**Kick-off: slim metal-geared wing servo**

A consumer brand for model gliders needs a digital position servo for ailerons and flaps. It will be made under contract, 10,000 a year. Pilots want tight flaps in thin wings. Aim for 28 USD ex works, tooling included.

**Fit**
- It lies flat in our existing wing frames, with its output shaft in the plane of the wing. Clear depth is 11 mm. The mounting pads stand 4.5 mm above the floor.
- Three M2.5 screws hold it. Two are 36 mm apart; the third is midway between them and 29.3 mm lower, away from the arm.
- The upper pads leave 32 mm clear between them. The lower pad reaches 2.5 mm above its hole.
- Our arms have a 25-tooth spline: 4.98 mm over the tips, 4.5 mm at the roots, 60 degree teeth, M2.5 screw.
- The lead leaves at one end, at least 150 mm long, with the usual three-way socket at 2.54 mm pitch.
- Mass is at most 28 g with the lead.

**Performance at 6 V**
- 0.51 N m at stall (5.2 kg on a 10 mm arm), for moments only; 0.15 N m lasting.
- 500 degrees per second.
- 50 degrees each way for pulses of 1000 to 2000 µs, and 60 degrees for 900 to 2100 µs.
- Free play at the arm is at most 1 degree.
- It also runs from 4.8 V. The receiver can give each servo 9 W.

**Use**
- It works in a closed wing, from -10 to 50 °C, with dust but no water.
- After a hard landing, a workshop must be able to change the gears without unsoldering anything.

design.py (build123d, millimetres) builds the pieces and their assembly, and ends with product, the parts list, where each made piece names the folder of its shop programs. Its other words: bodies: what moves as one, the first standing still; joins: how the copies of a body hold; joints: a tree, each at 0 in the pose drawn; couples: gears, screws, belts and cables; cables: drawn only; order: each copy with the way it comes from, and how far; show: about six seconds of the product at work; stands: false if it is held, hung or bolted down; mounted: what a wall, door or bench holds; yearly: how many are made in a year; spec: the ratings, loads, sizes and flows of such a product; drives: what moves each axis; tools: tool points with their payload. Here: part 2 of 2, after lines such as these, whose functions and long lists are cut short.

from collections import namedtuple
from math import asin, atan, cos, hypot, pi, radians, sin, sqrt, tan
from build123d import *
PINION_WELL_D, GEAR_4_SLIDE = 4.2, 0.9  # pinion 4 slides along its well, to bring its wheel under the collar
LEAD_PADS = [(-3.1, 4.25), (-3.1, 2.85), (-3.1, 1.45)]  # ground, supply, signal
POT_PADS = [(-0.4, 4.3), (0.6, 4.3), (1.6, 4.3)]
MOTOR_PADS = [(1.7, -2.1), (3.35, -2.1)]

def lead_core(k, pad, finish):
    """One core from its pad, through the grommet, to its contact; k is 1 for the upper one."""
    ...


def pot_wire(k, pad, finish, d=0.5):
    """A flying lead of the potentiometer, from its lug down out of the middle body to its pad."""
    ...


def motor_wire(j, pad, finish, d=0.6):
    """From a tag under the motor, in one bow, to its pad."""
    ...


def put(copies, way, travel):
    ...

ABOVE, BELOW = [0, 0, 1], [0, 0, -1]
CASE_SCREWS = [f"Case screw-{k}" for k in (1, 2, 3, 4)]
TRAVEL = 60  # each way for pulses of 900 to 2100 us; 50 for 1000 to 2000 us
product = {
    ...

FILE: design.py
    # Supply rail: 4.8 to 6 V, 1.5 A at stall, from the receiver by the red and brown cores (26 AWG) to J1.
    # Logic rail: 3.3 V, 5 mA, from regulator U2 on the board.
    # Command: the orange core to J1.3, through R1 to controller U1.
    # Motor: the four-transistor bridge Q1 to Q4, with gate drivers Q5 and Q6, to J2, by a red and a black wire (28 AWG, PTFE).
    # Potentiometer: 3.3 V, wiper and ground at J3, by three wires (32 AWG); U1 reads the wiper.
    # Off its track, or lifted, the wiper is pulled to 0 V by R7. At power-up U1 then turns the output slowly on to the track, for 2 s at most;
    # if no reading comes, or it is lost in use, U1 takes that as a fault and leaves the motor off.
    # There is no brake, end stop or stop button: U1 limits the travel, and without supply there is no drive.
    # The plug is crimped on last.
    "cables": [
        lead_core(1, LEAD_PADS[0], "#6b3526 plastic"), lead_core(0, LEAD_PADS[1], "#e03428 plastic"), lead_core(-1, LEAD_PADS[2], "#eeb020 plastic"),
        pot_wire(-1, POT_PADS[0], "black plastic"), pot_wire(0, POT_PADS[1], "white plastic"), pot_wire(1, POT_PADS[2], "red plastic"),
        motor_wire(-1, MOTOR_PADS[0], "red plastic"), motor_wire(1, MOTOR_PADS[1], "black plastic"),
    ],
    "order": [
        {"put": ["Middle body-1"]},
        put(["Pin A-1", "Pin B-1"], ABOVE, 8),
        put(["Bearing outer ring-1", "Bearing inner ring-1"], ABOVE, 8),
        put(["Potentiometer body-1", "Potentiometer shaft-1"], BELOW, 12),
        {"group": "motor", "steps": [{"put": ["Motor can-1", "Motor shaft-1"]}, put(["Motor pinion-1"], ABOVE, 4)]},
        put(["@motor"], BELOW, 12),
        {"group": "board", "steps": [{"put": ["Control board-1"]}, put(["Insulating film-1"], [0, 1, 0], 3)]},
        put(["@board"], BELOW, 15),
        # The grommet comes on the lead. Board, pads and motor tags now stand in the open below the middle body:
        # all eight wires are soldered from -y where they will stay, their joints are glued, and the cup goes over them.
        put(["Grommet-1"], BELOW, 8),
        put(["Bottom cup-1"], BELOW, 14),
        # Lubricant: 0.1 g of white synthetic lithium grease with PTFE, NLGI 1, -40 to 120 C.
        # Each gear is greased in its bore, on both ends and on its teeth as it goes in, after its wheel is pressed on and its bore lapped.
        {"group": "gear 1", "steps": [{"put": ["Small pinion-1"]}, put(["First wheel-1"], BELOW, 3)]},
        put(["@gear 1"], ABOVE, 10),
        {"group": "gear 2", "steps": [{"put": ["Small pinion-2"]}, put(["Second wheel-1"], BELOW, 3)]},
        put(["@gear 2"], ABOVE, 8),
        # The journal enters its bearing 1 mm before the tang; the shaft is turned until it drops over that, at any angle.
        put(["Output gear-1"], ABOVE, 12),
        # Gear 4 goes down beside the collar and slides under it; its pin is pressed in through it.
        {"group": "gear 4", "steps": [{"put": ["Fourth pinion-1"]}, put(["Fourth wheel-1"], ABOVE, 3)]},
        {"put": ["@gear 4"], "path": [[GEAR_4_SLIDE, 0, 0], [0, 0, 14]]},
        put(["Pin C-1"], ABOVE, 16),
        {"group": "gear 3", "steps": [{"put": ["Third pinion-1"]}, put(["Third wheel-1"], ABOVE, 3)]},
        put(["@gear 3"], ABOVE, 8),
        {"group": "cover", "steps": [{"put": ["Gear cover-1"]}, put(["Bearing outer ring-2", "Bearing inner ring-2"], BELOW, 9)]},
        put(["@cover"], ABOVE, 14),
        put(CASE_SCREWS, ABOVE, 23),
        put(["Arm screw-1"], ABOVE, 6),
        put(["Rating label-1"], [0, -1, 0], 6), put(["Rating label-2"], [0, 1, 0], 6), put(["Seal sticker-1"], [1, 0, 0], 10),
        put(["Plug housing-1", "Plug contact-1", "Plug contact-2", "Plug contact-3"], ABOVE, 10),
    ],
    "show": [
        {"move": {"output": 50}, "seconds": 1}, {"move": {"output": -50}, "seconds": 1.5},
        {"move": {"output": TRAVEL}, "seconds": 1.3}, {"move": {"output": -TRAVEL}, "seconds": 1.3}, {"move": {"output": 0}, "seconds": 0.9},
    ],
    "stands": False,
    "mounted": ["Gear cover-1", "Bottom cup-1"],
    "spec": {"grams": 23, "volts": 6, "watts": 9, "mates": [["Gear cover-1", "holes 36"]], "loads": [{"joint": "output", "newton_metres": 0.51}]},
}
